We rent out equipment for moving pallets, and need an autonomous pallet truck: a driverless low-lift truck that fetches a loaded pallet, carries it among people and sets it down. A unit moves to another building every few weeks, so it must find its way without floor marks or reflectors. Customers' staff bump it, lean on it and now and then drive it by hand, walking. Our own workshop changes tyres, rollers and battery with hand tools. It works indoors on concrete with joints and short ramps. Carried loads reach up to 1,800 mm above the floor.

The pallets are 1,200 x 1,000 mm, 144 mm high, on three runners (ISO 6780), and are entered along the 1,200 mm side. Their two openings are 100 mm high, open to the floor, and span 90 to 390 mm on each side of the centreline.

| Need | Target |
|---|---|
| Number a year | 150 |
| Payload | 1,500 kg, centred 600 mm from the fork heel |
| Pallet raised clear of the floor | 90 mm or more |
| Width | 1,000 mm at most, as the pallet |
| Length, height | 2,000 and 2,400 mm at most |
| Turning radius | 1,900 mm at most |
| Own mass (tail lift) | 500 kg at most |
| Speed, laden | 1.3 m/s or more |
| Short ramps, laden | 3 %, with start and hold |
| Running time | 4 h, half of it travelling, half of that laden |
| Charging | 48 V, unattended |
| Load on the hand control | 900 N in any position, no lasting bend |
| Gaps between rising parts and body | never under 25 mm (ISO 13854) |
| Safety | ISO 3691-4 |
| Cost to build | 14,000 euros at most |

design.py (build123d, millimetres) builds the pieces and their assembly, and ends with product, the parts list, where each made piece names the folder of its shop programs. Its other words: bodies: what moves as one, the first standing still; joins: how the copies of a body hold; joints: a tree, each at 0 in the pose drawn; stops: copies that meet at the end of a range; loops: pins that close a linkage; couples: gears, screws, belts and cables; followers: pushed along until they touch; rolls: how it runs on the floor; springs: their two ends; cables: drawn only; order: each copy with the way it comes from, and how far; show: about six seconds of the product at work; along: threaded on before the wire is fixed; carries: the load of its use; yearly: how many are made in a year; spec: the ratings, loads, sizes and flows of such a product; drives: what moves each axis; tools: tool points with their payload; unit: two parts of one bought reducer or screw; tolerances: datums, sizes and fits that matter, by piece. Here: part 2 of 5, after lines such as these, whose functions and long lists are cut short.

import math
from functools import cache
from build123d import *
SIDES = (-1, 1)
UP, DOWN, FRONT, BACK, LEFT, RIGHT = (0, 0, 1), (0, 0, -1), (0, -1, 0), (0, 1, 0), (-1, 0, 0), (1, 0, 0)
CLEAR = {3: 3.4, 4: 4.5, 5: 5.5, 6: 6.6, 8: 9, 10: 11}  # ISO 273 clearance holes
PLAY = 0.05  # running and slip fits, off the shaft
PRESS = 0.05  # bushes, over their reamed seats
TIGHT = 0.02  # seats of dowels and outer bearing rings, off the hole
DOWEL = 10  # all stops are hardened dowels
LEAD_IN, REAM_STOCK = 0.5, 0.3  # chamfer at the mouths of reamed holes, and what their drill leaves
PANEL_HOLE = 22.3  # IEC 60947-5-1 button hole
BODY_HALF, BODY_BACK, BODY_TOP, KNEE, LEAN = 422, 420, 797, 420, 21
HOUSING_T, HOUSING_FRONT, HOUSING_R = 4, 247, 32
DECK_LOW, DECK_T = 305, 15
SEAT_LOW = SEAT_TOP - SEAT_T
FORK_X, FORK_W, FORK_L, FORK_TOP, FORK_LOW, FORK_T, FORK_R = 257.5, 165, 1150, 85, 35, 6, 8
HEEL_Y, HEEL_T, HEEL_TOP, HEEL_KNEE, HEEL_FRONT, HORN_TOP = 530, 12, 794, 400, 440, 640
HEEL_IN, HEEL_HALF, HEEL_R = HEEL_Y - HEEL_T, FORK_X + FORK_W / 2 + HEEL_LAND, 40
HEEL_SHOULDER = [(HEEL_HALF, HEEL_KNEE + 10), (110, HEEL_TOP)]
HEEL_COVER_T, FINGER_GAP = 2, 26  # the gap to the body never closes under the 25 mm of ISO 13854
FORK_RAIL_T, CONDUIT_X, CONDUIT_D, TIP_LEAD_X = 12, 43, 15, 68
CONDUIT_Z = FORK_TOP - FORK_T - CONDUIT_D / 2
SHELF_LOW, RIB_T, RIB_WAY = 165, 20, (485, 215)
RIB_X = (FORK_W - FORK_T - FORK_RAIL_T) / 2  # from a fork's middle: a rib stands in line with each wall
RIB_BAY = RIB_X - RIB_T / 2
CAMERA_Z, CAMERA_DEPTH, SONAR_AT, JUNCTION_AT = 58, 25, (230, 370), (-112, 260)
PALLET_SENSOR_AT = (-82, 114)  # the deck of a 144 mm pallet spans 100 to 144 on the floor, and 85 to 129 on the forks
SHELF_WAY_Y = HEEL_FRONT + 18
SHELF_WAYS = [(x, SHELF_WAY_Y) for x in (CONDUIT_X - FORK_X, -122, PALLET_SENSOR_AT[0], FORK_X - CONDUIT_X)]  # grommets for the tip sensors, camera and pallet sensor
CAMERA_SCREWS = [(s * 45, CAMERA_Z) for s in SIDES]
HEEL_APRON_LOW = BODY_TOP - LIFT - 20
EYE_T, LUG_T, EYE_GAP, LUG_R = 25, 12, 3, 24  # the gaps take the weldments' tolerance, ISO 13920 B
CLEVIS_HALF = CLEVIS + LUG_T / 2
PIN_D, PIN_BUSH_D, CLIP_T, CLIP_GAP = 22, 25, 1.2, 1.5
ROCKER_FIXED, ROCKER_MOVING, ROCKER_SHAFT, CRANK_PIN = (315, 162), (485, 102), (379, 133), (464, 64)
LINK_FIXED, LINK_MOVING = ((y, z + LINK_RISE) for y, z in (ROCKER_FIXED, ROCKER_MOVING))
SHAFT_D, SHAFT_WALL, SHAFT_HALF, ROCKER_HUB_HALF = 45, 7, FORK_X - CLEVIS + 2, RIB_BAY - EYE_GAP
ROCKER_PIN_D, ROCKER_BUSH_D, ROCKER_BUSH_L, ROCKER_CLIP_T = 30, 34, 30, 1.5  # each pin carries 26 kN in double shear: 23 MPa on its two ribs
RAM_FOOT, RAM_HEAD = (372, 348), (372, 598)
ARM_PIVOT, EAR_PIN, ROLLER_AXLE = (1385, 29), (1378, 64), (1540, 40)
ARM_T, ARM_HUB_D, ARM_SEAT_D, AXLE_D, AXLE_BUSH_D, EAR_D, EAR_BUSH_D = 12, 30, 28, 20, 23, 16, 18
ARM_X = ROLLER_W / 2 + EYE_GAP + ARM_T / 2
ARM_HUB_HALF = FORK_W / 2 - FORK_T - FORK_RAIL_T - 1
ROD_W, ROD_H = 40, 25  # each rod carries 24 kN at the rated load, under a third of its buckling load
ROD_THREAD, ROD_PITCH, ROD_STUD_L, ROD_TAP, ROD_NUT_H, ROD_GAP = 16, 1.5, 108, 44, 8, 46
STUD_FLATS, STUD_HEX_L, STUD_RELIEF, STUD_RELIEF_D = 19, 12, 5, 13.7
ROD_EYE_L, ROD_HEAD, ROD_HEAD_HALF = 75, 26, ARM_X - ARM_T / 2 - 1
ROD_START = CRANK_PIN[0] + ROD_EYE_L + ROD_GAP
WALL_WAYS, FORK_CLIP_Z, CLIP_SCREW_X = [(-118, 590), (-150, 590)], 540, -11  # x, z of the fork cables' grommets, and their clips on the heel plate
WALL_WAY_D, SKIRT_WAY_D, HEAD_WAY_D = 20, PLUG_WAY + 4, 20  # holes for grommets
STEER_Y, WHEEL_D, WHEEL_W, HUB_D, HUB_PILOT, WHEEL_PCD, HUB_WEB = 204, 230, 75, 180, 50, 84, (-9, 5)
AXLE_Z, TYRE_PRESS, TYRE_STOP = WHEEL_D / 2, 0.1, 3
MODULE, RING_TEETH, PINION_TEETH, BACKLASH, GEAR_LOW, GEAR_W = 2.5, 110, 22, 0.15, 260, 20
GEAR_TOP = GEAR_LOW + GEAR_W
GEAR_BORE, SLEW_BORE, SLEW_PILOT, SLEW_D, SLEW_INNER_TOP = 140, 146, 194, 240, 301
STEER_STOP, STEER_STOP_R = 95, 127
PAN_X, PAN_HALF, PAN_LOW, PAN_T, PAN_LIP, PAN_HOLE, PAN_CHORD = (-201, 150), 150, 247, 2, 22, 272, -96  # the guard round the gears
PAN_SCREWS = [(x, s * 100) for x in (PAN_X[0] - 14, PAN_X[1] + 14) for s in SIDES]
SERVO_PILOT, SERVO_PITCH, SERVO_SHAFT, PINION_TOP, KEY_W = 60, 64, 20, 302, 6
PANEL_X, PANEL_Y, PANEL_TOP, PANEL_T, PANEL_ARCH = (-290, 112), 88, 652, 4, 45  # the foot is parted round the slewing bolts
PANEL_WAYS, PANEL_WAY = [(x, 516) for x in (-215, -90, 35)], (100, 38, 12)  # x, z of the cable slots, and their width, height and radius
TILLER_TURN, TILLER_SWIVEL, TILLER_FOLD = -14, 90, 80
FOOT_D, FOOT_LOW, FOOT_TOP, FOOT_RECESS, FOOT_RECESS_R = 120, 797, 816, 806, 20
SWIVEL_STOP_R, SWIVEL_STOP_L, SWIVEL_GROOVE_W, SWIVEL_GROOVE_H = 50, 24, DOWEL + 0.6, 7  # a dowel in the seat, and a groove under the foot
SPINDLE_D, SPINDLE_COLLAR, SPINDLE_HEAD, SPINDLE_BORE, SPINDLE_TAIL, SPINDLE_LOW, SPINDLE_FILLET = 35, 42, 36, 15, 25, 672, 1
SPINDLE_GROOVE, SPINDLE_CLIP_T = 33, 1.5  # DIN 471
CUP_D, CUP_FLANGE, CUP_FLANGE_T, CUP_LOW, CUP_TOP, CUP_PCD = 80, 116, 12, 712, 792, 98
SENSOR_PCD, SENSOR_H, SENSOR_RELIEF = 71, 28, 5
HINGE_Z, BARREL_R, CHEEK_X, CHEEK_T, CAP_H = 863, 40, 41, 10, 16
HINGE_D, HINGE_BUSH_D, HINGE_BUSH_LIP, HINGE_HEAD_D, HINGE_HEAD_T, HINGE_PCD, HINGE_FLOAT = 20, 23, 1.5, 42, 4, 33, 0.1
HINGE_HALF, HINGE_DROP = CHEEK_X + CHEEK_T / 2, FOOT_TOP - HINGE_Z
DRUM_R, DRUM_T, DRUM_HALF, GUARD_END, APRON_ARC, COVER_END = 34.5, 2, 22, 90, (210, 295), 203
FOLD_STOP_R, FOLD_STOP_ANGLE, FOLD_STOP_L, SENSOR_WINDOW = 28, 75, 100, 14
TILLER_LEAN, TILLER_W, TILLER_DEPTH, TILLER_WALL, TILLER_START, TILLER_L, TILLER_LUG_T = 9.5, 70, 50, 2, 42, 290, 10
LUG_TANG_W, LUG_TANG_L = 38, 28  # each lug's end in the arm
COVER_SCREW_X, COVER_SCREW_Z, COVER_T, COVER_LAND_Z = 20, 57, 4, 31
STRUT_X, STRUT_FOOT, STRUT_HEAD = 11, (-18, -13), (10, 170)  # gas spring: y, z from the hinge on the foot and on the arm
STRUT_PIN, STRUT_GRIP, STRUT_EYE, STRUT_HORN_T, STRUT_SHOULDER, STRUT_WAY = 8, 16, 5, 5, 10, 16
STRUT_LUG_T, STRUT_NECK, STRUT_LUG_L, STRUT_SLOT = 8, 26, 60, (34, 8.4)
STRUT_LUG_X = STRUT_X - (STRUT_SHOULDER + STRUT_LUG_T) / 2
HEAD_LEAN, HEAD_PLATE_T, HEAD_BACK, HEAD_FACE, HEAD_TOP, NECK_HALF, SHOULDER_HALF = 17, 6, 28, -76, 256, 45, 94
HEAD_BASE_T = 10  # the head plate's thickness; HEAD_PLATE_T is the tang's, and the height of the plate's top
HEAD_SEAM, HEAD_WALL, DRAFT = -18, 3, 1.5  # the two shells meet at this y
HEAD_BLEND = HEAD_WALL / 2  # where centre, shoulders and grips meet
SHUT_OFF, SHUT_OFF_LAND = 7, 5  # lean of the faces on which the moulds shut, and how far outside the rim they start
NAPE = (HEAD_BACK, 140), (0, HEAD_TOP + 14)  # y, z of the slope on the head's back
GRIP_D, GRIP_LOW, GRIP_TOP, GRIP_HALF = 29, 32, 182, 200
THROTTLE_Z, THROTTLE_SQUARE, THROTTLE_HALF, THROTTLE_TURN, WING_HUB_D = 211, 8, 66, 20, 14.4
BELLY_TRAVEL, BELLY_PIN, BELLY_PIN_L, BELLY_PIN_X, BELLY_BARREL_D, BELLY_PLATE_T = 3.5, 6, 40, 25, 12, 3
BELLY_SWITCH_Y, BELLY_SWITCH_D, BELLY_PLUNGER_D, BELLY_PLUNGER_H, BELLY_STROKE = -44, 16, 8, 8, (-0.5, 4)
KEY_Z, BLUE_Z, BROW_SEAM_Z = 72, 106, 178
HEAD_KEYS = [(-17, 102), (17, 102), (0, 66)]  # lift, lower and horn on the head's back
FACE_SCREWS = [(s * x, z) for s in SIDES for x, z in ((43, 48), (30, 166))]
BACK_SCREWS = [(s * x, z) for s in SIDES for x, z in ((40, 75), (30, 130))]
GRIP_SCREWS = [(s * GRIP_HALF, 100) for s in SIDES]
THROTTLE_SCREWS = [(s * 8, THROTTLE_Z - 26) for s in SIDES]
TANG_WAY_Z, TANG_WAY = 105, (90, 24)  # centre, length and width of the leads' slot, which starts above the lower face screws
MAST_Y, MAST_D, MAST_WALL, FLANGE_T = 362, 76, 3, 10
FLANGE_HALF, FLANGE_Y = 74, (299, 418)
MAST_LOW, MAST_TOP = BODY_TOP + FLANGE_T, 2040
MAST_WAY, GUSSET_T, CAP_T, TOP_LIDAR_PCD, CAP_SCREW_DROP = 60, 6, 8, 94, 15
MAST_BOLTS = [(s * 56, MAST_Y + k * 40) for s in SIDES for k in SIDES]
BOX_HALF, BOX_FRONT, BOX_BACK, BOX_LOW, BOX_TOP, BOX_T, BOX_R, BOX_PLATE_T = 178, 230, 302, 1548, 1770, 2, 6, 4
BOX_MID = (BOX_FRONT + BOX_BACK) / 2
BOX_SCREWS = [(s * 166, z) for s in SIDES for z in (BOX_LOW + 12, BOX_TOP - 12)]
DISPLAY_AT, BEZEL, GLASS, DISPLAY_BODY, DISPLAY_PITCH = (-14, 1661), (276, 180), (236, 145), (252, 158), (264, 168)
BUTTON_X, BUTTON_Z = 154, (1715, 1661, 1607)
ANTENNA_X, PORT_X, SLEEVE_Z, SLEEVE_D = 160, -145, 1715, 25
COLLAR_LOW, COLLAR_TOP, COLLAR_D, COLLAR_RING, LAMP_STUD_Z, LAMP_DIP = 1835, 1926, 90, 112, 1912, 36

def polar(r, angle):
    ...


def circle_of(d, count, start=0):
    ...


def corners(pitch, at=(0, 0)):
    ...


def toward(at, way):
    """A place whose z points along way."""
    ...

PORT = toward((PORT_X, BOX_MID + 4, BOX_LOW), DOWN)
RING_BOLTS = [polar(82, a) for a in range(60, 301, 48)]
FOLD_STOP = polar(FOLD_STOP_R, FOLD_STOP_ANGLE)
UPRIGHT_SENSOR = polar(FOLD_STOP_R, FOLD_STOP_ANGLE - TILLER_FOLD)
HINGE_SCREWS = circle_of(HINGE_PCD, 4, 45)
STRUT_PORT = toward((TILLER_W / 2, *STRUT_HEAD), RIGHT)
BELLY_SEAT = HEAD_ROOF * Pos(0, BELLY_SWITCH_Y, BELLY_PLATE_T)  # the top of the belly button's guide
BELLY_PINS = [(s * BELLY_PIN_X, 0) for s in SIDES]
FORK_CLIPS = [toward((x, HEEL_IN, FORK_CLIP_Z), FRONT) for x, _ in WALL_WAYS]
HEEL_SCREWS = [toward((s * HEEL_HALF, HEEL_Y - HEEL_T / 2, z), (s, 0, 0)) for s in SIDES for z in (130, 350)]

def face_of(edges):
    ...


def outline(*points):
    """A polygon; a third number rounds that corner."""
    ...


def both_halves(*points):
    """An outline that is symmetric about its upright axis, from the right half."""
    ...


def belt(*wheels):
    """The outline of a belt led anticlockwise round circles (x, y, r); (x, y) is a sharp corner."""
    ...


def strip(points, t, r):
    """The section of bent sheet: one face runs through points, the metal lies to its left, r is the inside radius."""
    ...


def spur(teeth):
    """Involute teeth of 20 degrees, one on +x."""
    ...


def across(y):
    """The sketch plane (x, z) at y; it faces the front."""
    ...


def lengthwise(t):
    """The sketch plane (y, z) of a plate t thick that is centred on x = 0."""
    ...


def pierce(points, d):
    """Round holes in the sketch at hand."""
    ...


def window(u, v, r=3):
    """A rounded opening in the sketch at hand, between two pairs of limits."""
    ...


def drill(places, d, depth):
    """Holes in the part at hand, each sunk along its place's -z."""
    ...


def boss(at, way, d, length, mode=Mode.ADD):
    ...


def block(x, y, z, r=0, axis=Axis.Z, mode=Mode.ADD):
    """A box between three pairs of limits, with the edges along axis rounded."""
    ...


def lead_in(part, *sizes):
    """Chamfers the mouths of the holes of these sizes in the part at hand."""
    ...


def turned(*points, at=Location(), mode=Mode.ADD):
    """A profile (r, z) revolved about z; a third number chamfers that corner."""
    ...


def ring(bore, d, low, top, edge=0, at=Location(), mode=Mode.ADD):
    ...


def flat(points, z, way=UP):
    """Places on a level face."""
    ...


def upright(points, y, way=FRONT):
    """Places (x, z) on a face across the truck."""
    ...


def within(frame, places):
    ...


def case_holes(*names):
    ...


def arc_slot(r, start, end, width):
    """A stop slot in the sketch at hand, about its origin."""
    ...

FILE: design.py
@cache
def make_heel_plate():
    with BuildPart() as plate:
        with BuildSketch(across(HEEL_Y)):
            add(both_halves((HEEL_HALF, FORK_LOW - 5, 5), *((*p, HEEL_R) for p in HEEL_SHOULDER)))
            window((-33, 33), (CAMERA_Z - 9, CAMERA_Z + 9), 6)
            for s in SIDES:
                window((s * FORK_X - 20, s * FORK_X + 20), (0, FORK_TOP - FORK_T), 6)
            pierce([(s * (FORK_X - CONDUIT_X), CONDUIT_Z) for s in SIDES], CONDUIT_D + 1)
            pierce([(s * SONAR_AT[0], SONAR_AT[1]) for s in SIDES] + [PALLET_SENSOR_AT], 18)
            pierce(CAMERA_SCREWS, 4)
        extrude(amount=HEEL_T)
        drill(case_holes("Sensor hub") + [clip * Pos(CLIP_SCREW_X, 0) for clip in FORK_CLIPS], 4, HEEL_T)
        drill(HEEL_SCREWS, 5, 12)
    return plate.part


@cache
def make_heel_cover():
    """Shields the linkage from the sides and from above; with the forks down it still stands over the horns' slot."""
    right = [(HEEL_HALF, FORK_LOW), *HEEL_SHOULDER]
    with BuildPart() as cover:
        with BuildSketch(across(HEEL_Y)):
            add(strip([(-x, z) for x, z in right] + right[::-1], HEEL_COVER_T, HEEL_R))
        extrude(amount=HEEL_Y - BODY_BACK - FINGER_GAP)
        drill([p * Pos(0, 0, HEEL_COVER_T) for p in HEEL_SCREWS], CLEAR[5], HEEL_COVER_T)
    return cover.part


@cache
def make_heel_apron():
    """Closes the front of that part of the heel cover which rises above the body."""
    with BuildPart() as apron:
        with BuildSketch(across(BODY_BACK + FINGER_GAP + HEEL_COVER_T)):
            add(both_halves(HEEL_SHOULDER[0], (*HEEL_SHOULDER[1], HEEL_R)))
            add(both_halves((HEEL_HALF, HEEL_APRON_LOW), (HEEL_HALF, HEEL_TOP)), mode=Mode.INTERSECT)
        extrude(amount=HEEL_COVER_T)
    return apron.part


@cache
def make_heel_rib():
    """Carries a fork's wall on through the heel plate, and one end of a rocker pin; the crank's pin goes in under its eye."""
    foot = CRANK_PIN[0] + PIN_D / 2 + EYE_GAP
    with BuildPart() as rib:
        with BuildSketch(lengthwise(RIB_T)):
            add(outline((HEEL_IN, FORK_LOW), (HEEL_IN, HEEL_KNEE), (HEEL_IN - 25, HEEL_KNEE, 10), (HEEL_FRONT, 200, 30), (HEEL_FRONT, 96, 30), (foot, 72, 14), (foot, FORK_LOW, 15)))
            pierce([ROCKER_MOVING], ROCKER_PIN_D)
            pierce([RIB_WAY], 20)  # for a tip sensor's cable
        extrude(amount=RIB_T)
        lead_in(rib, ROCKER_PIN_D)
    return rib.part


def heel_shelf(half, ways):
    with BuildPart() as shelf:
        with BuildSketch(Plane.XY.offset(-HEEL_T / 2)):
            add(both_halves((half, HEEL_FRONT), (half, HEEL_IN)))
            pierce(ways, SKIRT_WAY_D)
        extrude(amount=HEEL_T)
    return shelf.part


@cache
def make_heel_shelf():
    """Between the two inner ribs."""
    return heel_shelf(FORK_X - RIB_X - RIB_T / 2, SHELF_WAYS[1:3])


@cache
def make_rib_tie():
    """Carries the shelf on between the two ribs of a fork."""
    return heel_shelf(RIB_BAY, [(-CONDUIT_X, SHELF_WAY_Y)])


@cache
def make_lift_horn():
    """Reaches into the body and stands on the cylinder."""
    foot = SHELF_LOW + HEEL_T
    with BuildPart() as horn:
        with BuildSketch(lengthwise(LUG_T)):
            add(belt((HEEL_FRONT + 8, foot), (HEEL_IN, foot), (HEEL_IN, HORN_TOP), (*RAM_HEAD, LUG_R), (410, RAM_HEAD[1] - 28), (HEEL_FRONT + 8, RAM_HEAD[1] - 90)))
            pierce([RAM_HEAD], PIN_D)
            pierce([(HEEL_IN - 33, 320)], 26)  # for the sensors' cables
        extrude(amount=LUG_T)
        lead_in(horn, PIN_D)
    return horn.part


@cache
def make_link_lug():
    with BuildPart() as lug:
        with BuildSketch(lengthwise(LUG_T)):
            add(belt((HEEL_IN, LINK_MOVING[1] - 40), (HEEL_IN, LINK_MOVING[1] + 40), (*LINK_MOVING, LUG_R)))
            pierce([LINK_MOVING], PIN_D)
        extrude(amount=LUG_T)
        lead_in(lug, PIN_D)
    return lug.part


# ---------------------------------------------------------------- lift linkage

@cache
def make_upper_link():
    with BuildPart() as link:
        with BuildSketch(lengthwise(EYE_T)):
            add(belt((*LINK_FIXED, 22), (*LINK_MOVING, 22)))
            pierce([LINK_FIXED, LINK_MOVING], PIN_BUSH_D)
        extrude(amount=EYE_T)
        lead_in(link, PIN_BUSH_D)
    return link.part


@cache
def make_rocker_shaft():
    """The torsion tube between the two inner cranks; it swings between drive unit and rear wall."""
    with BuildPart() as shaft:
        ring(SHAFT_D - 2 * SHAFT_WALL, SHAFT_D, -SHAFT_HALF, SHAFT_HALF)
    return shaft.part


@cache
def make_rocker_hub():
    """Joins the two cranks of a side, and runs on two bushes between that fork's ribs."""
    seat, r, half = ROCKER_BUSH_D / 2, SHAFT_D / 2, ROCKER_HUB_HALF
    with BuildPart() as hub:
        turned((seat, -half, LEAD_IN), (r, -half, 1), (r, half, 1), (seat, half, LEAD_IN))
    return hub.part


@cache
def make_bell_crank():
    with BuildPart() as crank:
        with BuildSketch(lengthwise(LUG_T)):
            add(belt((*ROCKER_FIXED, LUG_R), (*ROCKER_SHAFT, 36), (*CRANK_PIN, 23), (*ROCKER_MOVING, 32), (*ROCKER_SHAFT, 36)))
            pierce([ROCKER_FIXED, CRANK_PIN], PIN_D)
            pierce([ROCKER_MOVING, ROCKER_SHAFT], SHAFT_D + 0.3)
        extrude(amount=LUG_T)
        lead_in(crank, PIN_D)
    return crank.part


@cache
def make_rod_eye():
    """Its thread is left-handed."""
    with BuildPart() as eye:
        with BuildSketch(lengthwise(EYE_T)):
            Circle(18.5)
            Rectangle(ROD_EYE_L, 28, align=(Align.MIN, Align.CENTER))
            pierce([(0, 0)], PIN_BUSH_D)
        extrude(amount=EYE_T)
        lead_in(eye, PIN_BUSH_D)
        drill([toward((0, ROD_EYE_L, 0), BACK)], ROD_THREAD, ROD_TAP)
    return eye.part


STUD_THREAD = STUD_HEX_L / 2 + STUD_RELIEF, ROD_STUD_L / 2


@cache
def make_rod_stud():
    """Levels the fork with the pins in place: left-handed in the eye (-z), right-handed in the rod. One flat is 0.5 mm of rod, 2.2 mm at the roller."""
    r, neck, (start, end) = ROD_THREAD / 2, STUD_RELIEF_D / 2, STUD_THREAD
    with BuildPart() as stud:
        with BuildSketch():
            RegularPolygon(STUD_FLATS / 2, 6, major_radius=False)
        extrude(amount=STUD_HEX_L / 2, both=True)
        for turn in (0, 180):
            turned((0, 0), (neck, 0), (neck, start), (r, start), (r, end, 1.5), (0, end), at=Rot(turn, 0, 0))
    return stud.part


ROD_L = EAR_PIN[0] - ROD_HEAD / 2 - ROD_START


@cache
def make_push_rod():
    """A flat bar; a stud between it and the eye sets its length."""
    with BuildPart() as rod:
        with BuildSketch():
            Rectangle(ROD_W, ROD_H)
        extrude(amount=-ROD_L)
        drill(flat([(0, 0)], 0), ROD_THREAD, ROD_TAP)
    return rod.part


@cache
def make_rod_head():
    with BuildPart() as head:
        with BuildSketch(Plane.XY.offset(-ROD_HEAD_HALF)):
            Rectangle(ROD_HEAD, ROD_HEAD)
            pierce([(0, 0)], EAR_BUSH_D)
        extrude(amount=2 * ROD_HEAD_HALF)
        lead_in(head, EAR_BUSH_D)
    return head.part


AXLE_FLAT = ROLLER_AXLE[0] + 20  # the set screw enters here


@cache
def make_roller_arm():
    with BuildPart() as arm:
        with BuildSketch(lengthwise(ARM_T)):
            add(belt((*ARM_PIVOT, 22), (*ROLLER_AXLE, 21), (ARM_PIVOT[0] + 50, 68), (*EAR_PIN, 17.5)))
            add(both_halves((AXLE_FLAT, 0), (AXLE_FLAT, 100)), mode=Mode.INTERSECT)
            pierce([ARM_PIVOT], ARM_SEAT_D + 0.3)
            pierce([ROLLER_AXLE], AXLE_D)
            pierce([EAR_PIN], EAR_D)
        extrude(amount=ARM_T)
        lead_in(arm, AXLE_D, EAR_D)
        drill([toward((0, AXLE_FLAT, ROLLER_AXLE[1]), BACK)], 6, AXLE_FLAT - ROLLER_AXLE[0])
    return arm.part


@cache
def make_arm_hub():
    """Its shoulders set the two arms apart for welding."""
    bore, seat, r, half, shoulder = AXLE_BUSH_D / 2, ARM_SEAT_D / 2, ARM_HUB_D / 2, ARM_HUB_HALF, ARM_X - ARM_T / 2
    with BuildPart() as hub:
        turned((bore, -half, LEAD_IN), (seat, -half, 0.5), (seat, -shoulder), (r, -shoulder), (r, shoulder), (seat, shoulder), (seat, half, 0.5), (bore, half, LEAD_IN))
    return hub.part


def grooved_pin(d, low, top, grooves, width, depth):
    """A ground pin with lead-ins, and grooves for circlips or set screws."""
    with BuildPart() as pin:
        ring(0, d - PLAY, low, top, 1)
        for z in grooves:
            ring(d - 2 * depth, d + 1, z - width / 2, z + width / 2, mode=Mode.SUBTRACT)
    return pin.part


CLIP_X, SET_GROOVE = CLEVIS_HALF + CLIP_GAP + CLIP_T / 2, 0.8
EAR_CLIP_T = 1
EAR_CLIP_X = ARM_X + ARM_T / 2 + CLIP_GAP + EAR_CLIP_T / 2
ROCKER_CLIP_X, ROCKER_GROOVE = RIB_X + RIB_T / 2 + CLIP_GAP + ROCKER_CLIP_T / 2, 0.7
FORK_RAIL_X = FORK_W / 2 - FORK_T - FORK_RAIL_T / 2


@cache
def make_link_pin():
    return grooved_pin(PIN_D, -CLEVIS_HALF - 6, CLEVIS_HALF + 6, [s * CLIP_X for s in SIDES], CLIP_T + 0.1, 0.5)  # DIN 471 grooves


@cache
def make_rocker_pin():
    """Runs through both ribs of a fork; its DIN 471 grooves lie outside them."""
    return grooved_pin(ROCKER_PIN_D, -ROCKER_CLIP_X - 4, ROCKER_CLIP_X + 4, [s * ROCKER_CLIP_X for s in SIDES], ROCKER_CLIP_T + 0.1, ROCKER_GROOVE)


@cache
def make_arm_pin():
    return grooved_pin(AXLE_D, -FORK_W / 2, FORK_W / 2, [s * FORK_RAIL_X for s in SIDES], 6.4, SET_GROOVE)


@cache
def make_ear_pin():
    """Bears on the arms' whole width; its DIN 471 grooves lie outside them."""
    return grooved_pin(EAR_D, -EAR_CLIP_X - 3, EAR_CLIP_X + 3, [s * EAR_CLIP_X for s in SIDES], EAR_CLIP_T + 0.1, 0.4)


@cache
def make_roller_axle():
    return grooved_pin(AXLE_D + PLAY - 0.01, -ARM_X - ARM_T / 2, ARM_X + ARM_T / 2, [s * ARM_X for s in SIDES], 6.4, SET_GROOVE + 0.02)


# ---------------------------------------------------------------- drive and steering

@cache
def make_wheel_hub():
    """Takes a 230 x 75 press-on tyre on a knurled seat, up to a shoulder."""
    r, half, inner = (HUB_D + TYRE_PRESS) / 2, WHEEL_W / 2, 76
    with BuildPart() as hub:
        turned((HUB_PILOT / 2, HUB_WEB[0], 1), (inner, HUB_WEB[0], 3), (inner, -half, 1), (r, -half, 1), (r, half), (r + TYRE_STOP, half, 0.5),
               (r + TYRE_STOP, half + TYRE_STOP, 0.5), (inner, half + TYRE_STOP, 1), (inner, HUB_WEB[1], 3), (HUB_PILOT / 2, HUB_WEB[1], 1))
        drill(flat(circle_of(WHEEL_PCD, 5, 18), HUB_WEB[1]), CLEAR[10], HUB_WEB[1] - HUB_WEB[0])
    return hub.part


@cache
def make_ring_gear():
    with BuildPart() as gear:
        with BuildSketch(Plane.XY.offset(GEAR_LOW)):
            add(spur(RING_TEETH))
        extrude(amount=GEAR_W)
        ring(0, SLEW_BORE - PLAY, GEAR_TOP - 1, GEAR_TOP + 3, 0.5)
        turned((0, GEAR_LOW), (GEAR_BORE / 2 + 0.5, GEAR_LOW), (GEAR_BORE / 2, GEAR_LOW + 0.5), (GEAR_BORE / 2, GEAR_TOP + 3), (0, GEAR_TOP + 3), mode=Mode.SUBTRACT)
        drill(flat(RING_BOLTS, GEAR_TOP), CLEAR[8], GEAR_W)
        drill(flat([(STEER_STOP_R, 0)], GEAR_TOP), DOWEL - TIGHT, GEAR_W)
    return gear.part


PINION_LOW, KEY_TO = GEAR_LOW + 0.5, SERVO_SHAFT / 2 + 2.8  # DIN 6885 keyway
KEY_HALF, KEYWAY_W = KEY_W / 2 - 0.02, KEY_W + PLAY  # the keyway is D10, +0.030 to +0.078: it slides over the h9 key


@cache
def make_steering_pinion():
    with BuildPart() as pinion:
        with BuildSketch(Plane.XY.offset(PINION_LOW)):
            add(spur(PINION_TEETH))
        extrude(amount=GEAR_W)
        ring(0, 36, GEAR_TOP - 1, PINION_TOP, 0.5)
        drill(flat([(0, 0)], PINION_TOP), SERVO_SHAFT, PINION_TOP - PINION_LOW)
        block((0, KEY_TO), (-KEYWAY_W / 2, KEYWAY_W / 2), (PINION_LOW, PINION_TOP), mode=Mode.SUBTRACT)
    return pinion.part


@cache
def make_gear_guard():
    """A pan under the deck; it keeps fingers and cables out of the steering gears' mesh."""
    (left, right), lip, relief = PAN_X, DECK_LOW - PAN_T, 2 * PAN_T + 1
    with BuildPart() as guard:
        with BuildSketch(across(PAN_HALF - relief)):
            add(strip([(left - PAN_LIP, lip), (left, lip), (left, PAN_LOW), (right, PAN_LOW), (right, lip), (right + PAN_LIP, lip)], PAN_T, PAN_T))
        extrude(amount=2 * (PAN_HALF - relief))
        with BuildSketch(Plane.YZ.offset(left + relief)):
            add(strip([(-PAN_HALF, lip), (-PAN_HALF, PAN_LOW), (PAN_HALF, PAN_LOW), (PAN_HALF, lip)], PAN_T, PAN_T))
        extrude(amount=right - left - 2 * relief)
        with BuildSketch(Plane.XY.offset(PAN_LOW)):  # the reducer swings in here; the floor stays shut under the mesh
            Circle(PAN_HOLE / 2)
            window((left, PAN_CHORD), (-PAN_HALF, PAN_HALF))
        extrude(amount=PAN_T, mode=Mode.SUBTRACT)
        drill(flat(PAN_SCREWS, DECK_LOW), CLEAR[5], PAN_T)
    return guard.part


# ---------------------------------------------------------------- tiller

BEARING_6007 = (35, 62, 14)
BEARING_6204 = (20, 47, 14)


@cache
def make_bearing_cup():
    """Two 6007 bearings for the tiller's spindle."""
    seat, wide, r, flange = (BEARING_6007[1] - TIGHT) / 2, BEARING_6007[2], CUP_D / 2, SEAT_LOW - CUP_FLANGE_T
    with BuildPart() as cup:
        turned((seat, CUP_LOW, 0.5), (r, CUP_LOW, 0.5), (r, flange), (CUP_FLANGE / 2, flange, 0.5), (CUP_FLANGE / 2, SEAT_LOW, 0.5), (r, SEAT_LOW), (r, CUP_TOP, 0.5),
               (seat, CUP_TOP, 0.5), (seat, CUP_TOP - wide), (seat - 2.5, CUP_TOP - wide), (seat - 2.5, CUP_LOW + wide), (seat, CUP_LOW + wide))
        drill(flat(circle_of(CUP_PCD, 4, 45), SEAT_LOW), CLEAR[8], CUP_FLANGE_T)
        drill(flat(circle_of(SENSOR_PCD, 2, 90), CUP_LOW, DOWN), 4, 14)
    return cup.part


@cache
def make_tiller_spindle():
    """Hollow for the tiller's cables. It is g6: it slides through both bearings, whose load turns with it, and its tail into the encoder.
    900 N on the lowered grips bend it with 100 MPa. The head is bevelled for its weld."""
    r, tail, head, collar, step = (SPINDLE_D - 0.02) / 2, (SPINDLE_TAIL - 0.02) / 2, (SPINDLE_HEAD - PLAY) / 2, SPINDLE_COLLAR / 2, CUP_LOW - SENSOR_RELIEF + 0.5
    with BuildPart() as spindle:
        turned((SPINDLE_BORE / 2, SPINDLE_LOW, 1), (tail, SPINDLE_LOW, 1), (tail, step), (r, step, 0.5), (r, CUP_TOP), (collar, CUP_TOP, 0.5), (collar, FOOT_LOW, 0.5),
               (head, FOOT_LOW), (head, FOOT_RECESS, 4), (SPINDLE_BORE / 2, FOOT_RECESS, 3))
        fillet(spindle.edges().filter_by(GeomType.CIRCLE).sort_by_distance((0, r, CUP_TOP))[0], SPINDLE_FILLET)
        ring(SPINDLE_GROOVE, SPINDLE_COLLAR, CUP_LOW - SPINDLE_CLIP_T - 0.1, CUP_LOW, mode=Mode.SUBTRACT)
    return spindle.part


SWIVEL_GROOVE_HALF = TILLER_SWIVEL - math.degrees((SWIVEL_GROOVE_W - DOWEL) / 2 / SWIVEL_STOP_R)


@cache
def make_tiller_foot():
    with BuildPart() as foot:
        turned((SPINDLE_HEAD / 2, FOOT_LOW, 0.5), (FOOT_D / 2, FOOT_LOW, 0.5), (FOOT_D / 2, FOOT_TOP, 3), (FOOT_RECESS_R, FOOT_TOP, 1.5), (FOOT_RECESS_R, FOOT_RECESS), (SPINDLE_HEAD / 2, FOOT_RECESS))
        with BuildSketch(Plane.XY.offset(FOOT_LOW)):
            SlotArc(Edge.make_three_point_arc(*(polar(SWIVEL_STOP_R, 90 + k * SWIVEL_GROOVE_HALF) for k in (-1, 0, 1))), SWIVEL_GROOVE_W)
        extrude(amount=SWIVEL_GROOVE_H, mode=Mode.SUBTRACT)
    return foot.part


@cache
def make_hinge_cheek():
    """Its slot stops the tiller. The sensor sees steel, and lets the truck drive, only between the window and that slot: from 15 to 69 degrees down."""
    up, short = FOLD_STOP_ANGLE + TILLER_LEAN, math.degrees(0.4 / FOLD_STOP_R)
    with BuildPart() as cheek:
        with BuildSketch(lengthwise(CHEEK_T)):
            Circle(BARREL_R)
            add(both_halves((18, HINGE_DROP), (18, 0)))
            pierce([(0, 0)], HINGE_D)
            pierce(HINGE_SCREWS, 4)
            pierce([polar(FOLD_STOP_R, up - TILLER_FOLD)], SENSOR_WINDOW)
            arc_slot(FOLD_STOP_R, up + short, up + TILLER_FOLD - short, DOWEL + 0.8)
        extrude(amount=CHEEK_T)
        lead_in(cheek, HINGE_D)
    return cheek.part


TILLER_LUG_X = TILLER_W / 2 - TILLER_WALL - TILLER_LUG_T / 2

def drum(start, end):
    """A stretch of the drum that lies inside the hinge covers."""
    arcs = [Edge.make_three_point_arc(*(polar(r, a) for a in (start, (start + end) / 2, end))) for r in (DRUM_R, DRUM_R + DRUM_T)]
    return face_of(arcs + [Edge.make_line(polar(DRUM_R, a), polar(DRUM_R + DRUM_T, a)) for a in (start, end)])


@cache
def make_hinge_guard():
    """Closes the back of the barrel when the tiller is down."""
    with BuildPart() as guard:
        with BuildSketch(lengthwise(2 * DRUM_HALF)):
            add(drum(0, GUARD_END))
            add(strip([(DRUM_R, 0), (DRUM_R, HINGE_DROP)], DRUM_T, 0))
        extrude(amount=2 * DRUM_HALF)
    return guard.part


@cache
def make_hinge_apron():
    """Closes the barrel under the front cover, and keeps the cables from that cover's edge."""
    with BuildPart() as apron:
        with BuildSketch(lengthwise(2 * DRUM_HALF)):
            add(drum(*APRON_ARC))
        extrude(amount=2 * DRUM_HALF)
    return apron.part


@cache
def make_strut_horn():
    """Two of these reach forward over the cover's sweep and hold the gas spring's eye."""
    top, leg = STRUT_FOOT[1] + 10, FOOT_RECESS_R + 2
    with BuildPart() as horn:
        with BuildSketch(lengthwise(STRUT_HORN_T)) as plate:
            Circle(DRUM_R)
            add(outline((leg, HINGE_DROP), (DRUM_R, HINGE_DROP), (DRUM_R, 0), (leg, 0)))
            add(both_halves((BARREL_R, top), (BARREL_R, BARREL_R)), mode=Mode.SUBTRACT)
            fillet(plate.vertices().sort_by(Axis.Y)[2], 3)
            pierce([STRUT_FOOT], STRUT_PIN)
        extrude(amount=STRUT_HORN_T)
    return horn.part


@cache
def make_strut_lug():
    """Goes through a slot in the arm's back up to its shoulders, and is welded from outside; it takes the gas spring's screw."""
    wall, z, neck, half = TILLER_DEPTH / 2, STRUT_HEAD[1], STRUT_NECK / 2, STRUT_LUG_L / 2
    with BuildPart() as lug:
        with BuildSketch(lengthwise(STRUT_LUG_T)):
            add(outline((0, z - neck, 9), (wall, z - neck), (wall, z - half), (wall + 5, z - half, 4), (wall + 5, z + half, 4), (wall, z + half), (wall, z + neck), (0, z + neck, 9)))
            pierce([STRUT_HEAD], 6)
        extrude(amount=STRUT_LUG_T)
    return lug.part


@cache
def make_tiller_lug():
    """The arm's front and back walls stand on its shoulders, and the weld runs along the side wall and round both corners."""
    shoulder, tang = (TILLER_DEPTH - TILLER_WALL) / 2, LUG_TANG_W / 2
    with BuildPart() as lug:
        with BuildSketch(lengthwise(TILLER_LUG_T)):
            Circle(36)
            add(both_halves((shoulder, 0), (shoulder, TILLER_START), (tang, TILLER_START, 1.5), (tang, TILLER_START + LUG_TANG_L, 3)))
            pierce([(0, 0)], HINGE_BUSH_D)
            pierce([FOLD_STOP], DOWEL)  # the stop slides in, and the caps keep it
            pierce([UPRIGHT_SENSOR], 5)
        extrude(amount=TILLER_LUG_T)
        lead_in(lug, HINGE_BUSH_D)
    return lug.part


COVER_SCREWS = [toward((s * COVER_SCREW_X, k * TILLER_DEPTH / 2, COVER_SCREW_Z), (0, k, 0)) for k in SIDES for s in SIDES]


@cache
def make_tiller_arm():
    with BuildPart() as arm:
        with BuildSketch(Plane.XY.offset(TILLER_START)):
            RectangleRounded(TILLER_W, TILLER_DEPTH, 2 * TILLER_WALL)
            RectangleRounded(TILLER_W - 2 * TILLER_WALL, TILLER_DEPTH - 2 * TILLER_WALL, TILLER_WALL, mode=Mode.SUBTRACT)
        extrude(amount=TILLER_L)
        split(bisect_by=Plane(Pos(0, 0, TILLER_L) * Rot(HEAD_LEAN, 0, 0) * Pos(0, 0, HEAD_PLATE_T - HEAD_BASE_T)), keep=Keep.BOTTOM)
        drill(COVER_SCREWS, 3.5, TILLER_WALL)
        drill([STRUT_PORT], STRUT_WAY, TILLER_WALL)  # the gas spring's eye is seen and screwed on through this
        with BuildSketch(across(TILLER_DEPTH / 2)):
            with Locations((STRUT_LUG_X, STRUT_HEAD[1])):
                SlotOverall(*STRUT_SLOT, rotation=90)
        extrude(amount=TILLER_WALL, mode=Mode.SUBTRACT)
    return arm.part


@cache
def make_head_plate():
    with BuildPart() as plate:
        with BuildSketch(Plane.XY.offset(HEAD_PLATE_T)):
            RectangleRounded(112, 2 * HEAD_BACK + 4, 10)
            pierce([(0, 0)], HEAD_WAY_D)
        extrude(amount=-HEAD_BASE_T)
    return plate.part


@cache
def make_head_tang():
    """Stands between the two shells of the head and carries them."""
    with BuildPart() as tang:
        with BuildSketch(across(HEAD_SEAM)):
            add(both_halves((49, HEAD_PLATE_T), (51, 48), (48, 85, 20), (38, 120, 20), (38, 174, 8), (16, THROTTLE_Z - 18, 6)))
            with Locations((0, TANG_WAY_Z)):
                SlotOverall(*TANG_WAY, rotation=90, mode=Mode.SUBTRACT)
            pierce(FACE_SCREWS + BACK_SCREWS, 4)
            pierce(THROTTLE_SCREWS, 3)
        extrude(amount=-HEAD_PLATE_T)
    return tang.part


@cache
def make_hinge_pin():
    """A stub that slides into each cheek; four screws in its flange keep it and hold it square. Between the two the cables cross the hinge."""
    r, end = (HINGE_D - PLAY) / 2, TILLER_LUG_X - TILLER_LUG_T / 2 - HINGE_HALF
    with BuildPart() as pin:
        turned((0, end), (r, end, 1), (r, 0), (HINGE_HEAD_D / 2, 0), (HINGE_HEAD_D / 2, HINGE_HEAD_T, 0.5), (0, HINGE_HEAD_T))
        drill(flat([(0, 0)], HINGE_HEAD_T), 4, 14)
        drill(flat(HINGE_SCREWS, HINGE_HEAD_T), CLEAR[4], HINGE_HEAD_T)
    return pin.part


CAP_SEAT = 10


@cache
def make_hinge_cap():
    stop = FOLD_STOP_L / 2 + 0.5 - HINGE_HALF
    with BuildPart() as cap:
        with BuildSketch(Plane.XZ):
            add(outline((CLEAR[4] / 2, HINGE_HEAD_T), (12, HINGE_HEAD_T), (12, 9), (21.5, 9), (21.5, stop), (34, stop), (37, 0), (BARREL_R + 1, 0), (BARREL_R - 3, CAP_H - 3, 9),
                        (15, CAP_H - 1.5), (13, CAP_H), (6.5, CAP_H), (6.5, CAP_SEAT), (CLEAR[4] / 2, CAP_SEAT)))
        revolve(axis=Axis.Z)
    return cap.part


@cache
def make_hinge_cover():
    """A good quarter of the barrel, and half of the collar that flares into it."""
    half, face, inner = CHEEK_X - CHEEK_T / 2 - 1.5, TILLER_DEPTH / 2 + COVER_T, TILLER_DEPTH / 2
    with BuildPart() as cover:
        with BuildSketch(lengthwise(100)) as side:
            Circle(BARREL_R + 1)
            add(both_halves((face, 0), (face, 64), (inner + 1, 68)))
            fillet(side.vertices().filter_by_position(Axis.Y, 20, 40), 25)
            add(outline((-0.3, 70), (-60, 70), polar(60, COVER_END - TILLER_LEAN), (-0.3, 0)), mode=Mode.INTERSECT)
        extrude(amount=100)
        with BuildSketch(across(0)):
            add(both_halves((49, -30), (49, 34), (TILLER_W / 2 + 3, 58, 20), (TILLER_W / 2 + 2, 70)))
        extrude(amount=60, mode=Mode.INTERSECT)
        for s in SIDES:
            boss((s * half, 0, 0), (s, 0, 0), 2 * BARREL_R + 4, 20, Mode.SUBTRACT)
            block((s * half, s * 60), (-60, 0), (0, COVER_LAND_Z), mode=Mode.SUBTRACT)  # over each cheek the collar ends in a land
        boss((-60, 0, 0), RIGHT, 2 * BARREL_R - 4, 120, Mode.SUBTRACT)
        block((-TILLER_W / 2 - 0.3, TILLER_W / 2 + 0.3), (-inner, inner), (0, 80), 3, mode=Mode.SUBTRACT)
        drill([p * Pos(0, 0, COVER_T) for p in COVER_SCREWS[:2]], CLEAR[4], COVER_T + 1)
    return cover.part


def drafted(shape, side, depth, wall):
    """An outline (x, z), less a wall, raised with draft from the head's seam toward the front (-1) or the back (1)."""
    rims = [shape.outer_wire().offset_2d(-inset) if inset else shape.outer_wire() for inset in (wall, wall + depth * math.tan(math.radians(DRAFT)))]
    return Solid.make_loft([across(HEAD_SEAM + side * rise) * rim for rim, rise in zip(rims, (0, depth))], ruled=True)


def crowned(body, profile, side, radius):
    """A body cut back to a side profile (y, z), with the edge round that face rounded."""
    body = (body & Solid.extrude(lengthwise(400) * profile, (400, 0, 0))).solid()
    crown = [f for f in body.faces() if side * f.normal_at().Y > 0.3]
    edges = [e for f in crown for e in f.edges()]
    return body.fillet(radius, [e for e in edges if sum(e.is_same(other) for other in edges) == 1])


@cache
def grip_body(wall):
    """The right grip: a bar that flares into the shoulder."""
    neck, r, (c, s) = (SHOULDER_HALF + 44, GRIP_LOW), GRIP_D / 2 - wall, polar(1, 12)
    bar = Plane((neck[0], HEAD_SEAM, neck[1]), x_dir=BACK, z_dir=(c, 0, s))
    with BuildPart() as grip:
        with BuildLine(across(HEAD_SEAM)):
            FilletPolyline(neck, (GRIP_HALF, neck[1] + (GRIP_HALF - neck[0]) * s / c), (GRIP_HALF, GRIP_TOP - 30), (105, GRIP_TOP), (NECK_HALF - 9, GRIP_TOP), radius=36)
        with BuildSketch(bar):
            Circle(r)
        sweep()
        with BuildSketch(Plane((SHOULDER_HALF - 9, HEAD_SEAM, GRIP_LOW + 4), x_dir=BACK, z_dir=RIGHT)):
            Ellipse(17 - wall, 24 - wall)
        with BuildSketch(bar):
            Circle(r)
        loft()
    return grip.part


@cache
def head_body(side, wall):
    """The front (-1) or back (1) half of the head's form, less a wall: shoulders, centre and both grips, blended so that the wall stays even."""
    shoulders = both_halves((SHOULDER_HALF, HEAD_PLATE_T + 0.5, 9), (SHOULDER_HALF, 140, 14))
    centre = both_halves((62, 14, 14), (NECK_HALF, 156, 200), (NECK_HALF, HEAD_TOP, 9))
    if side < 0:  # the chin slopes back to the arm, and the brow to the belly button
        face = [(HEAD_FACE + 46, 0), (HEAD_FACE, 38, 12), (HEAD_FACE, 182, 60), (HEAD_FACE + 6, HEAD_TOP + 14)]
    else:  # the neck thins toward the top
        face = [(HEAD_BACK, 0), (*NAPE[0], 60), NAPE[1]]
    profile = outline((HEAD_SEAM - side * 20, -14), (face[0][0] - side * 17 * (side < 0), -14), *face[1:], (HEAD_SEAM - side * 20, HEAD_TOP + 14))
    profile = Face(profile.outer_wire().offset_2d(-wall)) if wall else profile
    depth = 24 if side < 0 else 36
    flanks = drafted(shoulders, side, depth - wall, wall)
    flanks = flanks.fillet(7 - wall, flanks.faces().sort_by(Axis.Y)[-1 if side > 0 else 0].edges())
    grip = split(grip_body(wall), across(HEAD_SEAM), keep=Keep.BOTTOM if side > 0 else Keep.TOP)
    forms = [crowned(drafted(centre, side, 62, wall), profile, side, 6 - wall), grip, mirror(grip, Plane.YZ)]
    whole = (flanks + forms).solid()
    return whole.fillet(HEAD_BLEND + wall, new_edges(flanks, *forms, combined=whole))


def posts(points, y, side, d, length=62):
    """Cones with a mould's draft that start at y and widen toward one side."""
    return [Solid.make_cone(d / 2, d / 2 + length * math.tan(math.radians(0.7)), length, Plane((x, y, z), z_dir=(0, side, 0))) for x, z in points]


def head_seats(side):
    """Screw places of a shell, and the y at which their bosses bear."""
    return [(FACE_SCREWS, HEAD_SEAM)] if side < 0 else [(BACK_SCREWS, HEAD_SEAM + HEAD_PLATE_T), (GRIP_SCREWS, HEAD_SEAM)]


@cache
def head_room(side):
    """What the mould's core fills: the hollow, less the bosses."""
    room = head_body(side, HEAD_WALL) - [boss for points, y in head_seats(side) for boss in posts(points, y, side, 12.6)]
    if side < 0:
        pilots = [Solid.make_cylinder(1.75, 11, Plane((x, HEAD_SEAM, z), z_dir=FRONT)) for x, z in GRIP_SCREWS]
        room = room - posts(GRIP_SCREWS, HEAD_SEAM, side, 8.4) + pilots
    return room


@cache
def head_wells(side):
    """What the mould's cavity leaves open: screw wells, the holes of key switch and buttons, and the seam under the brow."""
    wells = [well for points, y in head_seats(side) for well in posts(points, y + side * HEAD_WALL, side, 8.6) + posts(points, y, side, CLEAR[4], HEAD_WALL + 1)]
    if side > 0:
        return wells + posts(HEAD_KEYS, HEAD_BACK - HEAD_WALL, side, PANEL_HOLE, HEAD_WALL + 1)
    vee = outline((HEAD_FACE + 1, BROW_SEAM_Z), (HEAD_FACE - 1, BROW_SEAM_Z + 2), (HEAD_FACE - 1, BROW_SEAM_Z - 2))
    return wells + posts([(0, KEY_Z), (0, BLUE_Z)], HEAD_FACE + HEAD_WALL, side, PANEL_HOLE, HEAD_WALL + 1) + [Solid.extrude(lengthwise(2 * NECK_HALF) * vee, (2 * NECK_HALF, 0, 0))]


@cache
def head_notches(side):
    """Openings in a shell's rim: for the wings, and for the tang and cables. They run on past the wall and end in the mould's leaning shut-offs."""
    half, low, (c, lean) = NECK_HALF + SHUT_OFF_LAND, HEAD_PLATE_T - SHUT_OFF_LAND, polar(1, SHUT_OFF)
    with BuildPart() as notches:
        boss((-half, HEAD_SEAM, THROTTLE_Z), RIGHT, WING_HUB_D + 0.6, 2 * half)
        with BuildSketch(Plane.XY.offset(low)):
            add(both_halves((54, HEAD_SEAM), (53, HEAD_SEAM + 11, 3), (15, HEAD_SEAM + 11, 3), (13, 13, 8)) if side > 0 else both_halves((53, HEAD_SEAM - 5, 3), (54, HEAD_SEAM)))
        extrude(amount=SHUT_OFF_LAND + HEAD_WALL + 3)
        split(bisect_by=Plane((0, HEAD_SEAM, low), z_dir=(0, -side * lean, c)))
        for s in SIDES:
            boss((s * half, HEAD_SEAM, THROTTLE_Z), (s * c, side * lean, 0), 2 * WING_HUB_D, SHUT_OFF_LAND, Mode.SUBTRACT)
    return notches.part


def head_shell(side):
    outer, room, wells, notches = head_body(side, 0), head_room(side), head_wells(side), head_notches(side)
    with BuildPart() as shell:
        add(outer)
        add(room, mode=Mode.SUBTRACT)
        add(wells, mode=Mode.SUBTRACT)
        add(notches, mode=Mode.SUBTRACT)
        if side < 0:  # drilled after moulding
            drill([BELLY_SEAT], BELLY_SWITCH_D + 0.5, BELLY_PLATE_T + HEAD_WALL + 1)
            drill(within(BELLY_SEAT, BELLY_PINS), BELLY_BARREL_D + 0.5, BELLY_PLATE_T + HEAD_WALL + 1)
    return shell.part


@cache
def make_head_front():
    return head_shell(-1)


@cache
def make_head_back():
    return head_shell(1)


@cache
def make_right_wing():
    root, lobe = NECK_HALF + 1.5, -27
    with BuildPart() as wing:
        with BuildSketch(Plane.XY.offset(5)):  # thumb paddle
            add(outline((root, lobe - 6, 3), (88, lobe - 6, 8), (102, -10, 6), (102, 12, 6), (root, 12, 3)))
        extrude(amount=6)
        fillet(wing.faces().sort_by(Axis.Z)[-1].edges(), 2.5)
        with BuildSketch(across(lobe)):  # finger lobe
            add(outline((root + 1, 7), (root + 1, -42, 5), (68, -42, 7), (82, 7)))
        extrude(amount=5)
        boss((root, 0, 0), RIGHT, 19, 27)
        boss((NECK_HALF - 7, 0, 0), RIGHT, WING_HUB_D, 9)
        side = THROTTLE_SQUARE / 2 + 0.2
        block((0, THROTTLE_HALF), (-side, side), (-side, side), mode=Mode.SUBTRACT)
        boss((0, 0, 0), RIGHT, CLEAR[4], 80, Mode.SUBTRACT)
        boss((THROTTLE_HALF + 3, 0, 0), RIGHT, 8.5, 40, Mode.SUBTRACT)
    return wing.part


@cache
def make_left_wing():
    right = make_right_wing()
    with BuildPart() as wing:
        add(right)
        mirror(about=Plane.YZ, mode=Mode.REPLACE)
    return wing.part


@cache
def make_throttle_shaft():
    with BuildPart() as shaft:
        Box(THROTTLE_SQUARE, THROTTLE_SQUARE, 2 * THROTTLE_HALF)
        drill([toward((0, 0, s * THROTTLE_HALF), (0, 0, s)) for s in SIDES], 4, 12)
    return shaft.part


def on_nape(z, proud=0):
    (y0, z0), (y1, z1) = NAPE
    return y0 + (y1 - y0) * (z - z0) / (z1 - z0) + proud, z


@cache
def make_belly_guide():
    """The belly switch clamps it on the front shell. Its barrels are as long as the crown is off their axis, so the button can't jam."""
    with BuildPart() as guide:
        with BuildSketch():
            RectangleRounded(2 * BELLY_PIN_X + 18, 34, 6)
            pierce([(0, 0)], BELLY_SWITCH_D + 0.5)
        extrude(amount=-BELLY_PLATE_T)
        for at in BELLY_PINS:
            ring(0, BELLY_BARREL_D, BELLY_TRAVEL - BELLY_PIN_L, 0, 0.5, at=Pos(*at))
        drill(flat(BELLY_PINS, 0), BELLY_PIN + 0.3, BELLY_PIN_L)
        lead_in(guide, BELLY_PIN + 0.3)
    return guide.part


@cache
def make_belly_button():
    """A crowned cap that slides along the head on two pins, so that a push trips it at every angle of the tiller. The switch's spring lifts it
    to the pins' heads; pressed, it lands on its guide. It comes off with the front shell."""
    half, lip, wall, rim, top, crown = NECK_HALF - 2, HEAD_FACE - 1.5, 5, HEAD_TOP + BELLY_TRAVEL + 0.3, 283, 260
    with BuildPart() as button:
        side = Plane.YZ * outline((lip - wall, 222), on_nape(240, wall), (0, top, 10), (lip - wall - 1.5, top - 11, 16))
        arch = Axis((0, 0, top - crown), BACK)
        revolve(side.rotate(arch, -15), arch, 30)
        block((-half, half), (lip - 20, 20), (228, 300), mode=Mode.INTERSECT)
        fillet([e for e in button.edges() if abs(e.center().X) > half - 0.01 and e.bounding_box().max.Z > 244], 4)
        with BuildSketch(lengthwise(2 * half)):
            add(outline((lip, 220), (20, 220), (20, rim), (lip, rim, 7)))
        extrude(amount=2 * half, mode=Mode.SUBTRACT)
        with BuildSketch(lengthwise(2 * (half - wall))):
            add(outline((lip, 244), (0, 244), (-1.5, 273, 3), (-12, 275, 6), (lip, 266, 13)))
        extrude(amount=2 * (half - wall), mode=Mode.SUBTRACT)
        ring(0, 14, BELLY_PLUNGER_H, 15, at=BELLY_SEAT)
        for at in within(BELLY_SEAT, BELLY_PINS):
            ring(0, 14, BELLY_TRAVEL, 15, at=at)
        drill(within(BELLY_SEAT, flat(BELLY_PINS, BELLY_TRAVEL, DOWN)), 6, 10.5)  # for heat-set inserts
    return button.part


# ---------------------------------------------------------------- mast

CAP_SCREWS = [toward((s * MAST_D / 2, 0, MAST_TOP - CAP_SCREW_DROP), (s, 0, 0)) for s in SIDES]


@cache
def make_mast():
    with BuildPart() as mast:
        ring(MAST_D - 2 * MAST_WALL, MAST_D, MAST_LOW, MAST_TOP)
        drill([toward((0, -MAST_D / 2, SLEEVE_Z), FRONT)], SLEEVE_D, 12)
        drill([Rot(0, 0, a) * toward((0, -MAST_D / 2, LAMP_STUD_Z), FRONT) for a in (-90, 0, 90)], 14, 8)
        drill(CAP_SCREWS, CLEAR[6], 6)
    return mast.part


@cache
def make_mast_flange():
    with BuildPart() as flange:
        with BuildSketch(Plane.XY.offset(BODY_TOP)):
            add(both_halves(*((FLANGE_HALF, y, 12) for y in FLANGE_Y)))
            pierce([(0, MAST_Y)], MAST_WAY)
            pierce(MAST_BOLTS, CLEAR[8])
        extrude(amount=FLANGE_T)
    return flange.part


@cache
def make_mast_gusset():
    r = MAST_D / 2
    with BuildPart() as gusset:
        with BuildSketch(across(GUSSET_T / 2)):
            add(outline((r + 6, 0), (r + 32, 0), (r + 32, 5), (r + 4, 62), (r, 62), (r, 6)))
        extrude(amount=GUSSET_T)
    return gusset.part


@cache
def make_screen_bracket():
    tube, plate = MAST_Y - MAST_D / 2, BOX_BACK + BOX_PLATE_T
    with BuildPart() as bracket:
        with BuildSketch(lengthwise(GUSSET_T)):
            add(outline((tube, 1475), (tube, 1685), (plate, 1685), (plate, BOX_LOW - 0.5), (BOX_FRONT + 12, BOX_LOW - 0.5), (BOX_FRONT + 12, BOX_LOW - 8), (tube - 8, 1475)))
        extrude(amount=GUSSET_T)
    return bracket.part


SLEEVE_L = MAST_Y - MAST_D / 2 + 6 - BOX_BACK


@cache
def make_cable_sleeve():
    with BuildPart() as sleeve:
        ring(SLEEVE_D - 4, SLEEVE_D, 0, SLEEVE_L)
    return sleeve.part


@cache
def make_screen_back():
    with BuildPart() as back:
        with BuildSketch(across(BOX_BACK)):
            add(both_halves((BOX_HALF, BOX_LOW, 2), (BOX_HALF, BOX_TOP, BOX_R + BOX_T)))
            pierce(BOX_SCREWS, CLEAR[4])
            pierce([(0, SLEEVE_Z)], SLEEVE_D + 0.3)
        extrude(amount=-BOX_PLATE_T)
        drill(case_holes("Wi-Fi client"), 4, BOX_PLATE_T)
    return back.part


@cache
def make_screen_shell():
    with BuildPart() as shell:
        with BuildSketch(across(BOX_BACK)):
            add(strip([(BOX_HALF, BOX_LOW), (BOX_HALF, BOX_TOP), (-BOX_HALF, BOX_TOP), (-BOX_HALF, BOX_LOW)], BOX_T, BOX_R))
        extrude(amount=BOX_BACK - BOX_FRONT)
        drill(flat([(0, BOX_MID)], BOX_TOP), PANEL_HOLE, BOX_T)
        drill(flat([(s * ANTENNA_X, BOX_MID) for s in SIDES], BOX_TOP), 6.5, BOX_T)
    return shell.part


@cache
def make_screen_front():
    half = BOX_HALF - BOX_T
    with BuildPart() as front:
        with BuildSketch(lengthwise(2 * half)):
            add(strip([(BOX_FRONT, BOX_TOP - BOX_T), (BOX_FRONT, BOX_LOW), (BOX_BACK, BOX_LOW)], BOX_T, BOX_T))
        extrude(amount=2 * half)
        fillet(front.edges().filter_by(Axis.Y).group_by(Axis.Z)[-1], BOX_R)
        with BuildSketch(across(BOX_FRONT)):
            with Locations(DISPLAY_AT):
                RectangleRounded(DISPLAY_BODY[0] + 1, DISPLAY_BODY[1] + 1, 3)
        extrude(amount=-BOX_T, mode=Mode.SUBTRACT)
        drill(upright(corners(DISPLAY_PITCH, DISPLAY_AT), BOX_FRONT), CLEAR[3], BOX_T)
        drill(upright([(BUTTON_X, z) for z in BUTTON_Z], BOX_FRONT), PANEL_HOLE, BOX_T)
        drill([PORT], PANEL_HOLE, BOX_T)
    return front.part


@cache
def make_screen_frame():
    """Takes the screws that hold the box on its back."""
    half, low, top = BOX_HALF - BOX_T, BOX_LOW + BOX_T, BOX_TOP - BOX_T
    with BuildPart() as frame:
        with BuildSketch(across(BOX_BACK)):
            add(both_halves((half, low), (half, top, BOX_R)))
            add(both_halves((half - 26, low + 7, 4), (half - 7, low + 26, 4), (half - 7, top - 26, 4), (half - 26, top - 7, 4)), mode=Mode.SUBTRACT)
            pierce(BOX_SCREWS, 4)
        extrude(amount=BOX_PLATE_T)
    return frame.part


COLLAR_SCREWS = [Rot(0, 0, a) * toward((0, COLLAR_D / 2, COLLAR_LOW + 25), BACK) for a in (-45, 45)]


@cache
def make_lamp_collar():
    bore, band = (MAST_D + 0.6) / 2, 2 * LAMP_STUD_Z - COLLAR_TOP
    with BuildPart() as collar:
        turned((bore, COLLAR_LOW, 1), (COLLAR_D / 2, COLLAR_LOW, 1), (COLLAR_D / 2, band), (COLLAR_RING / 2, band, 2), (COLLAR_RING / 2, COLLAR_TOP, 2), (bore, COLLAR_TOP, 1))
        drill([Rot(0, 0, a) * toward((0, -COLLAR_RING / 2, LAMP_STUD_Z), FRONT) for a in (-90, 0, 90)], 12, 22)
        drill(COLLAR_SCREWS, 5, 10)
    return collar.part


@cache
def make_mast_cap():
    """Carries the navigation lidar."""
    plug = MAST_D / 2 - MAST_WALL - 0.2
    with BuildPart() as cap:
        turned((22, MAST_TOP - 28, 1), (plug, MAST_TOP - 28, 1), (plug, MAST_TOP), (55, MAST_TOP, 1), (55, MAST_TOP + CAP_T, 1), (22, MAST_TOP + CAP_T, 1))
        drill(CAP_SCREWS, 6, 20)
        drill(flat(circle_of(TOP_LIDAR_PCD, 4, 45), MAST_TOP + CAP_T), CLEAR[5], CAP_T)
    return cap.part


# ---------------------------------------------------------------- standard parts

CAP_HEADS = {3: (5.5, 3, 2.5), 4: (7, 4, 3), 5: (8.5, 5, 4), 6: (10, 6, 5), 8: (13, 8, 6), 10: (16, 10, 8)}  # diameter, height, key
BUTTON_HEADS = {3: (5.7, 1.65, 2), 4: (7.6, 2.2, 2.5), 5: (9.5, 2.75, 3), 6: (10.5, 3.3, 4)}
PAN_HEADS = {2.9: (5.5, 2.4, 2), 4.2: (8, 3.1, 2.5)}
SHOULDER_SCREWS = {6: (5, 9.5, 10, 4.5, 3), 8: (6, 11, 13, 5.5, 4)}  # ISO 7379: thread and its length, head and its height, key


@cache
def make_screw(standard, d, length):
    with BuildPart() as screw:
        shank = [(0, -length), (d / 2, -length, 0.1 * d), (d / 2, 0)]
        if standard == "ISO4026":
            top, key = 0, d / 2
            turned(*shank, (0, 0))
        else:
            head, top, key = {"ISO4762": CAP_HEADS, "ISO7380": BUTTON_HEADS, "TAPPING": PAN_HEADS}[standard][d]
            crown = [(head / 2, top, 0.1 * d)] if standard == "ISO4762" else [(head / 2, 0.2 * top), (0.4 * head, 0.65 * top), (0.24 * head, top)]
            turned(*shank, (head / 2, 0), *crown, (0, top))
        with BuildSketch(Plane.XY.offset(top)):
            RegularPolygon(key / 2, 6, major_radius=False)
        extrude(amount=-0.4 * d, mode=Mode.SUBTRACT)
    return screw.part


@cache
def make_shoulder_screw(d, length):
    """The shoulder stands on z = 0."""
    size, reach, head, height, key = SHOULDER_SCREWS[d]
    r, top = (d - PLAY) / 2, length + height
    with BuildPart() as screw:
        turned((0, -reach), (size / 2, -reach, 0.5), (size / 2, 0), (r, 0, 0.2), (r, length), (head / 2, length), (head / 2, top, 0.5), (0, top))
        with BuildSketch(Plane.XY.offset(top)):
            RegularPolygon(key / 2, 6, major_radius=False)
        extrude(amount=-0.6 * height, mode=Mode.SUBTRACT)
    return screw.part


@cache
def make_spindle_bearing_inner():
    """Its corners clear the spindle's fillet."""
    bore, _, wide = BEARING_6007
    with BuildPart() as inner:
        turned((bore / 2, 0, SPINDLE_FILLET), (22, 0), (22, wide), (bore / 2, wide, SPINDLE_FILLET))
    return inner.part


@cache
def make_nut(d, flats, height):
    with BuildPart() as nut:
        with BuildSketch():
            RegularPolygon(flats / 2, 6, major_radius=False)
            pierce([(0, 0)], d)
        extrude(amount=height)
    return nut.part


@cache
def make_ring(bore, d, length, start=0):
    """Bushes, bearing rings, washers, dowels and standoffs."""
    with BuildPart() as piece:
        ring(bore, d, start, start + length)
    return piece.part


def make_bush(bore, d, length):
    return make_ring(bore, d + PRESS, length, -length / 2)


@cache
def make_circlip(groove, d, t=CLIP_T):
    with BuildPart() as clip:
        with BuildSketch(Plane.XY.offset(-t / 2)):
            Circle(d / 2)
            pierce([(0, 0)], groove)
            Rectangle(3, d, align=(Align.CENTER, Align.MIN), mode=Mode.SUBTRACT)
        extrude(amount=t)
    return clip.part


@cache
def make_rivet():
    with BuildPart() as rivet:
        grip = HOUSING_T + 1
        turned((0, -grip - 1.8), (2.6, -grip - 1.8, 1.3), (2.6, -grip), (1.5, -grip), (1.5, 0), (2.6, 0), (2.6, 1.8, 1.3), (0, 1.8))
    return rivet.part


@cache
def make_grommet(hole, wall):
    """Sits in a panel that lies below z = 0."""
    r = hole / 2
    with BuildPart() as grommet:
        turned((r - 2, -wall - 2), (r - 0.5, -wall - 2), (r + 0.8, -wall), (r, -wall), (r, 0), (r + 1.5, 0), (r + 1.5, 2, 1), (r - 2, 2))
    return grommet.part


@cache
def make_panel_grommet():
    """Lines a cable slot in the panel, which lies below z = 0."""
    w, h, r = PANEL_WAY
    with BuildPart() as grommet:
        for low, top, lip in ((0, 2, 2), (-PANEL_T, 0, 0), (-PANEL_T - 2, -PANEL_T, 0.8)):
            with BuildSketch(Plane.XY.offset(low)):
                RectangleRounded(w + 2 * lip, h + 2 * lip, r + lip)
                RectangleRounded(w - 4, h - 4, r - 2, mode=Mode.SUBTRACT)
            extrude(amount=top - low)
    return grommet.part
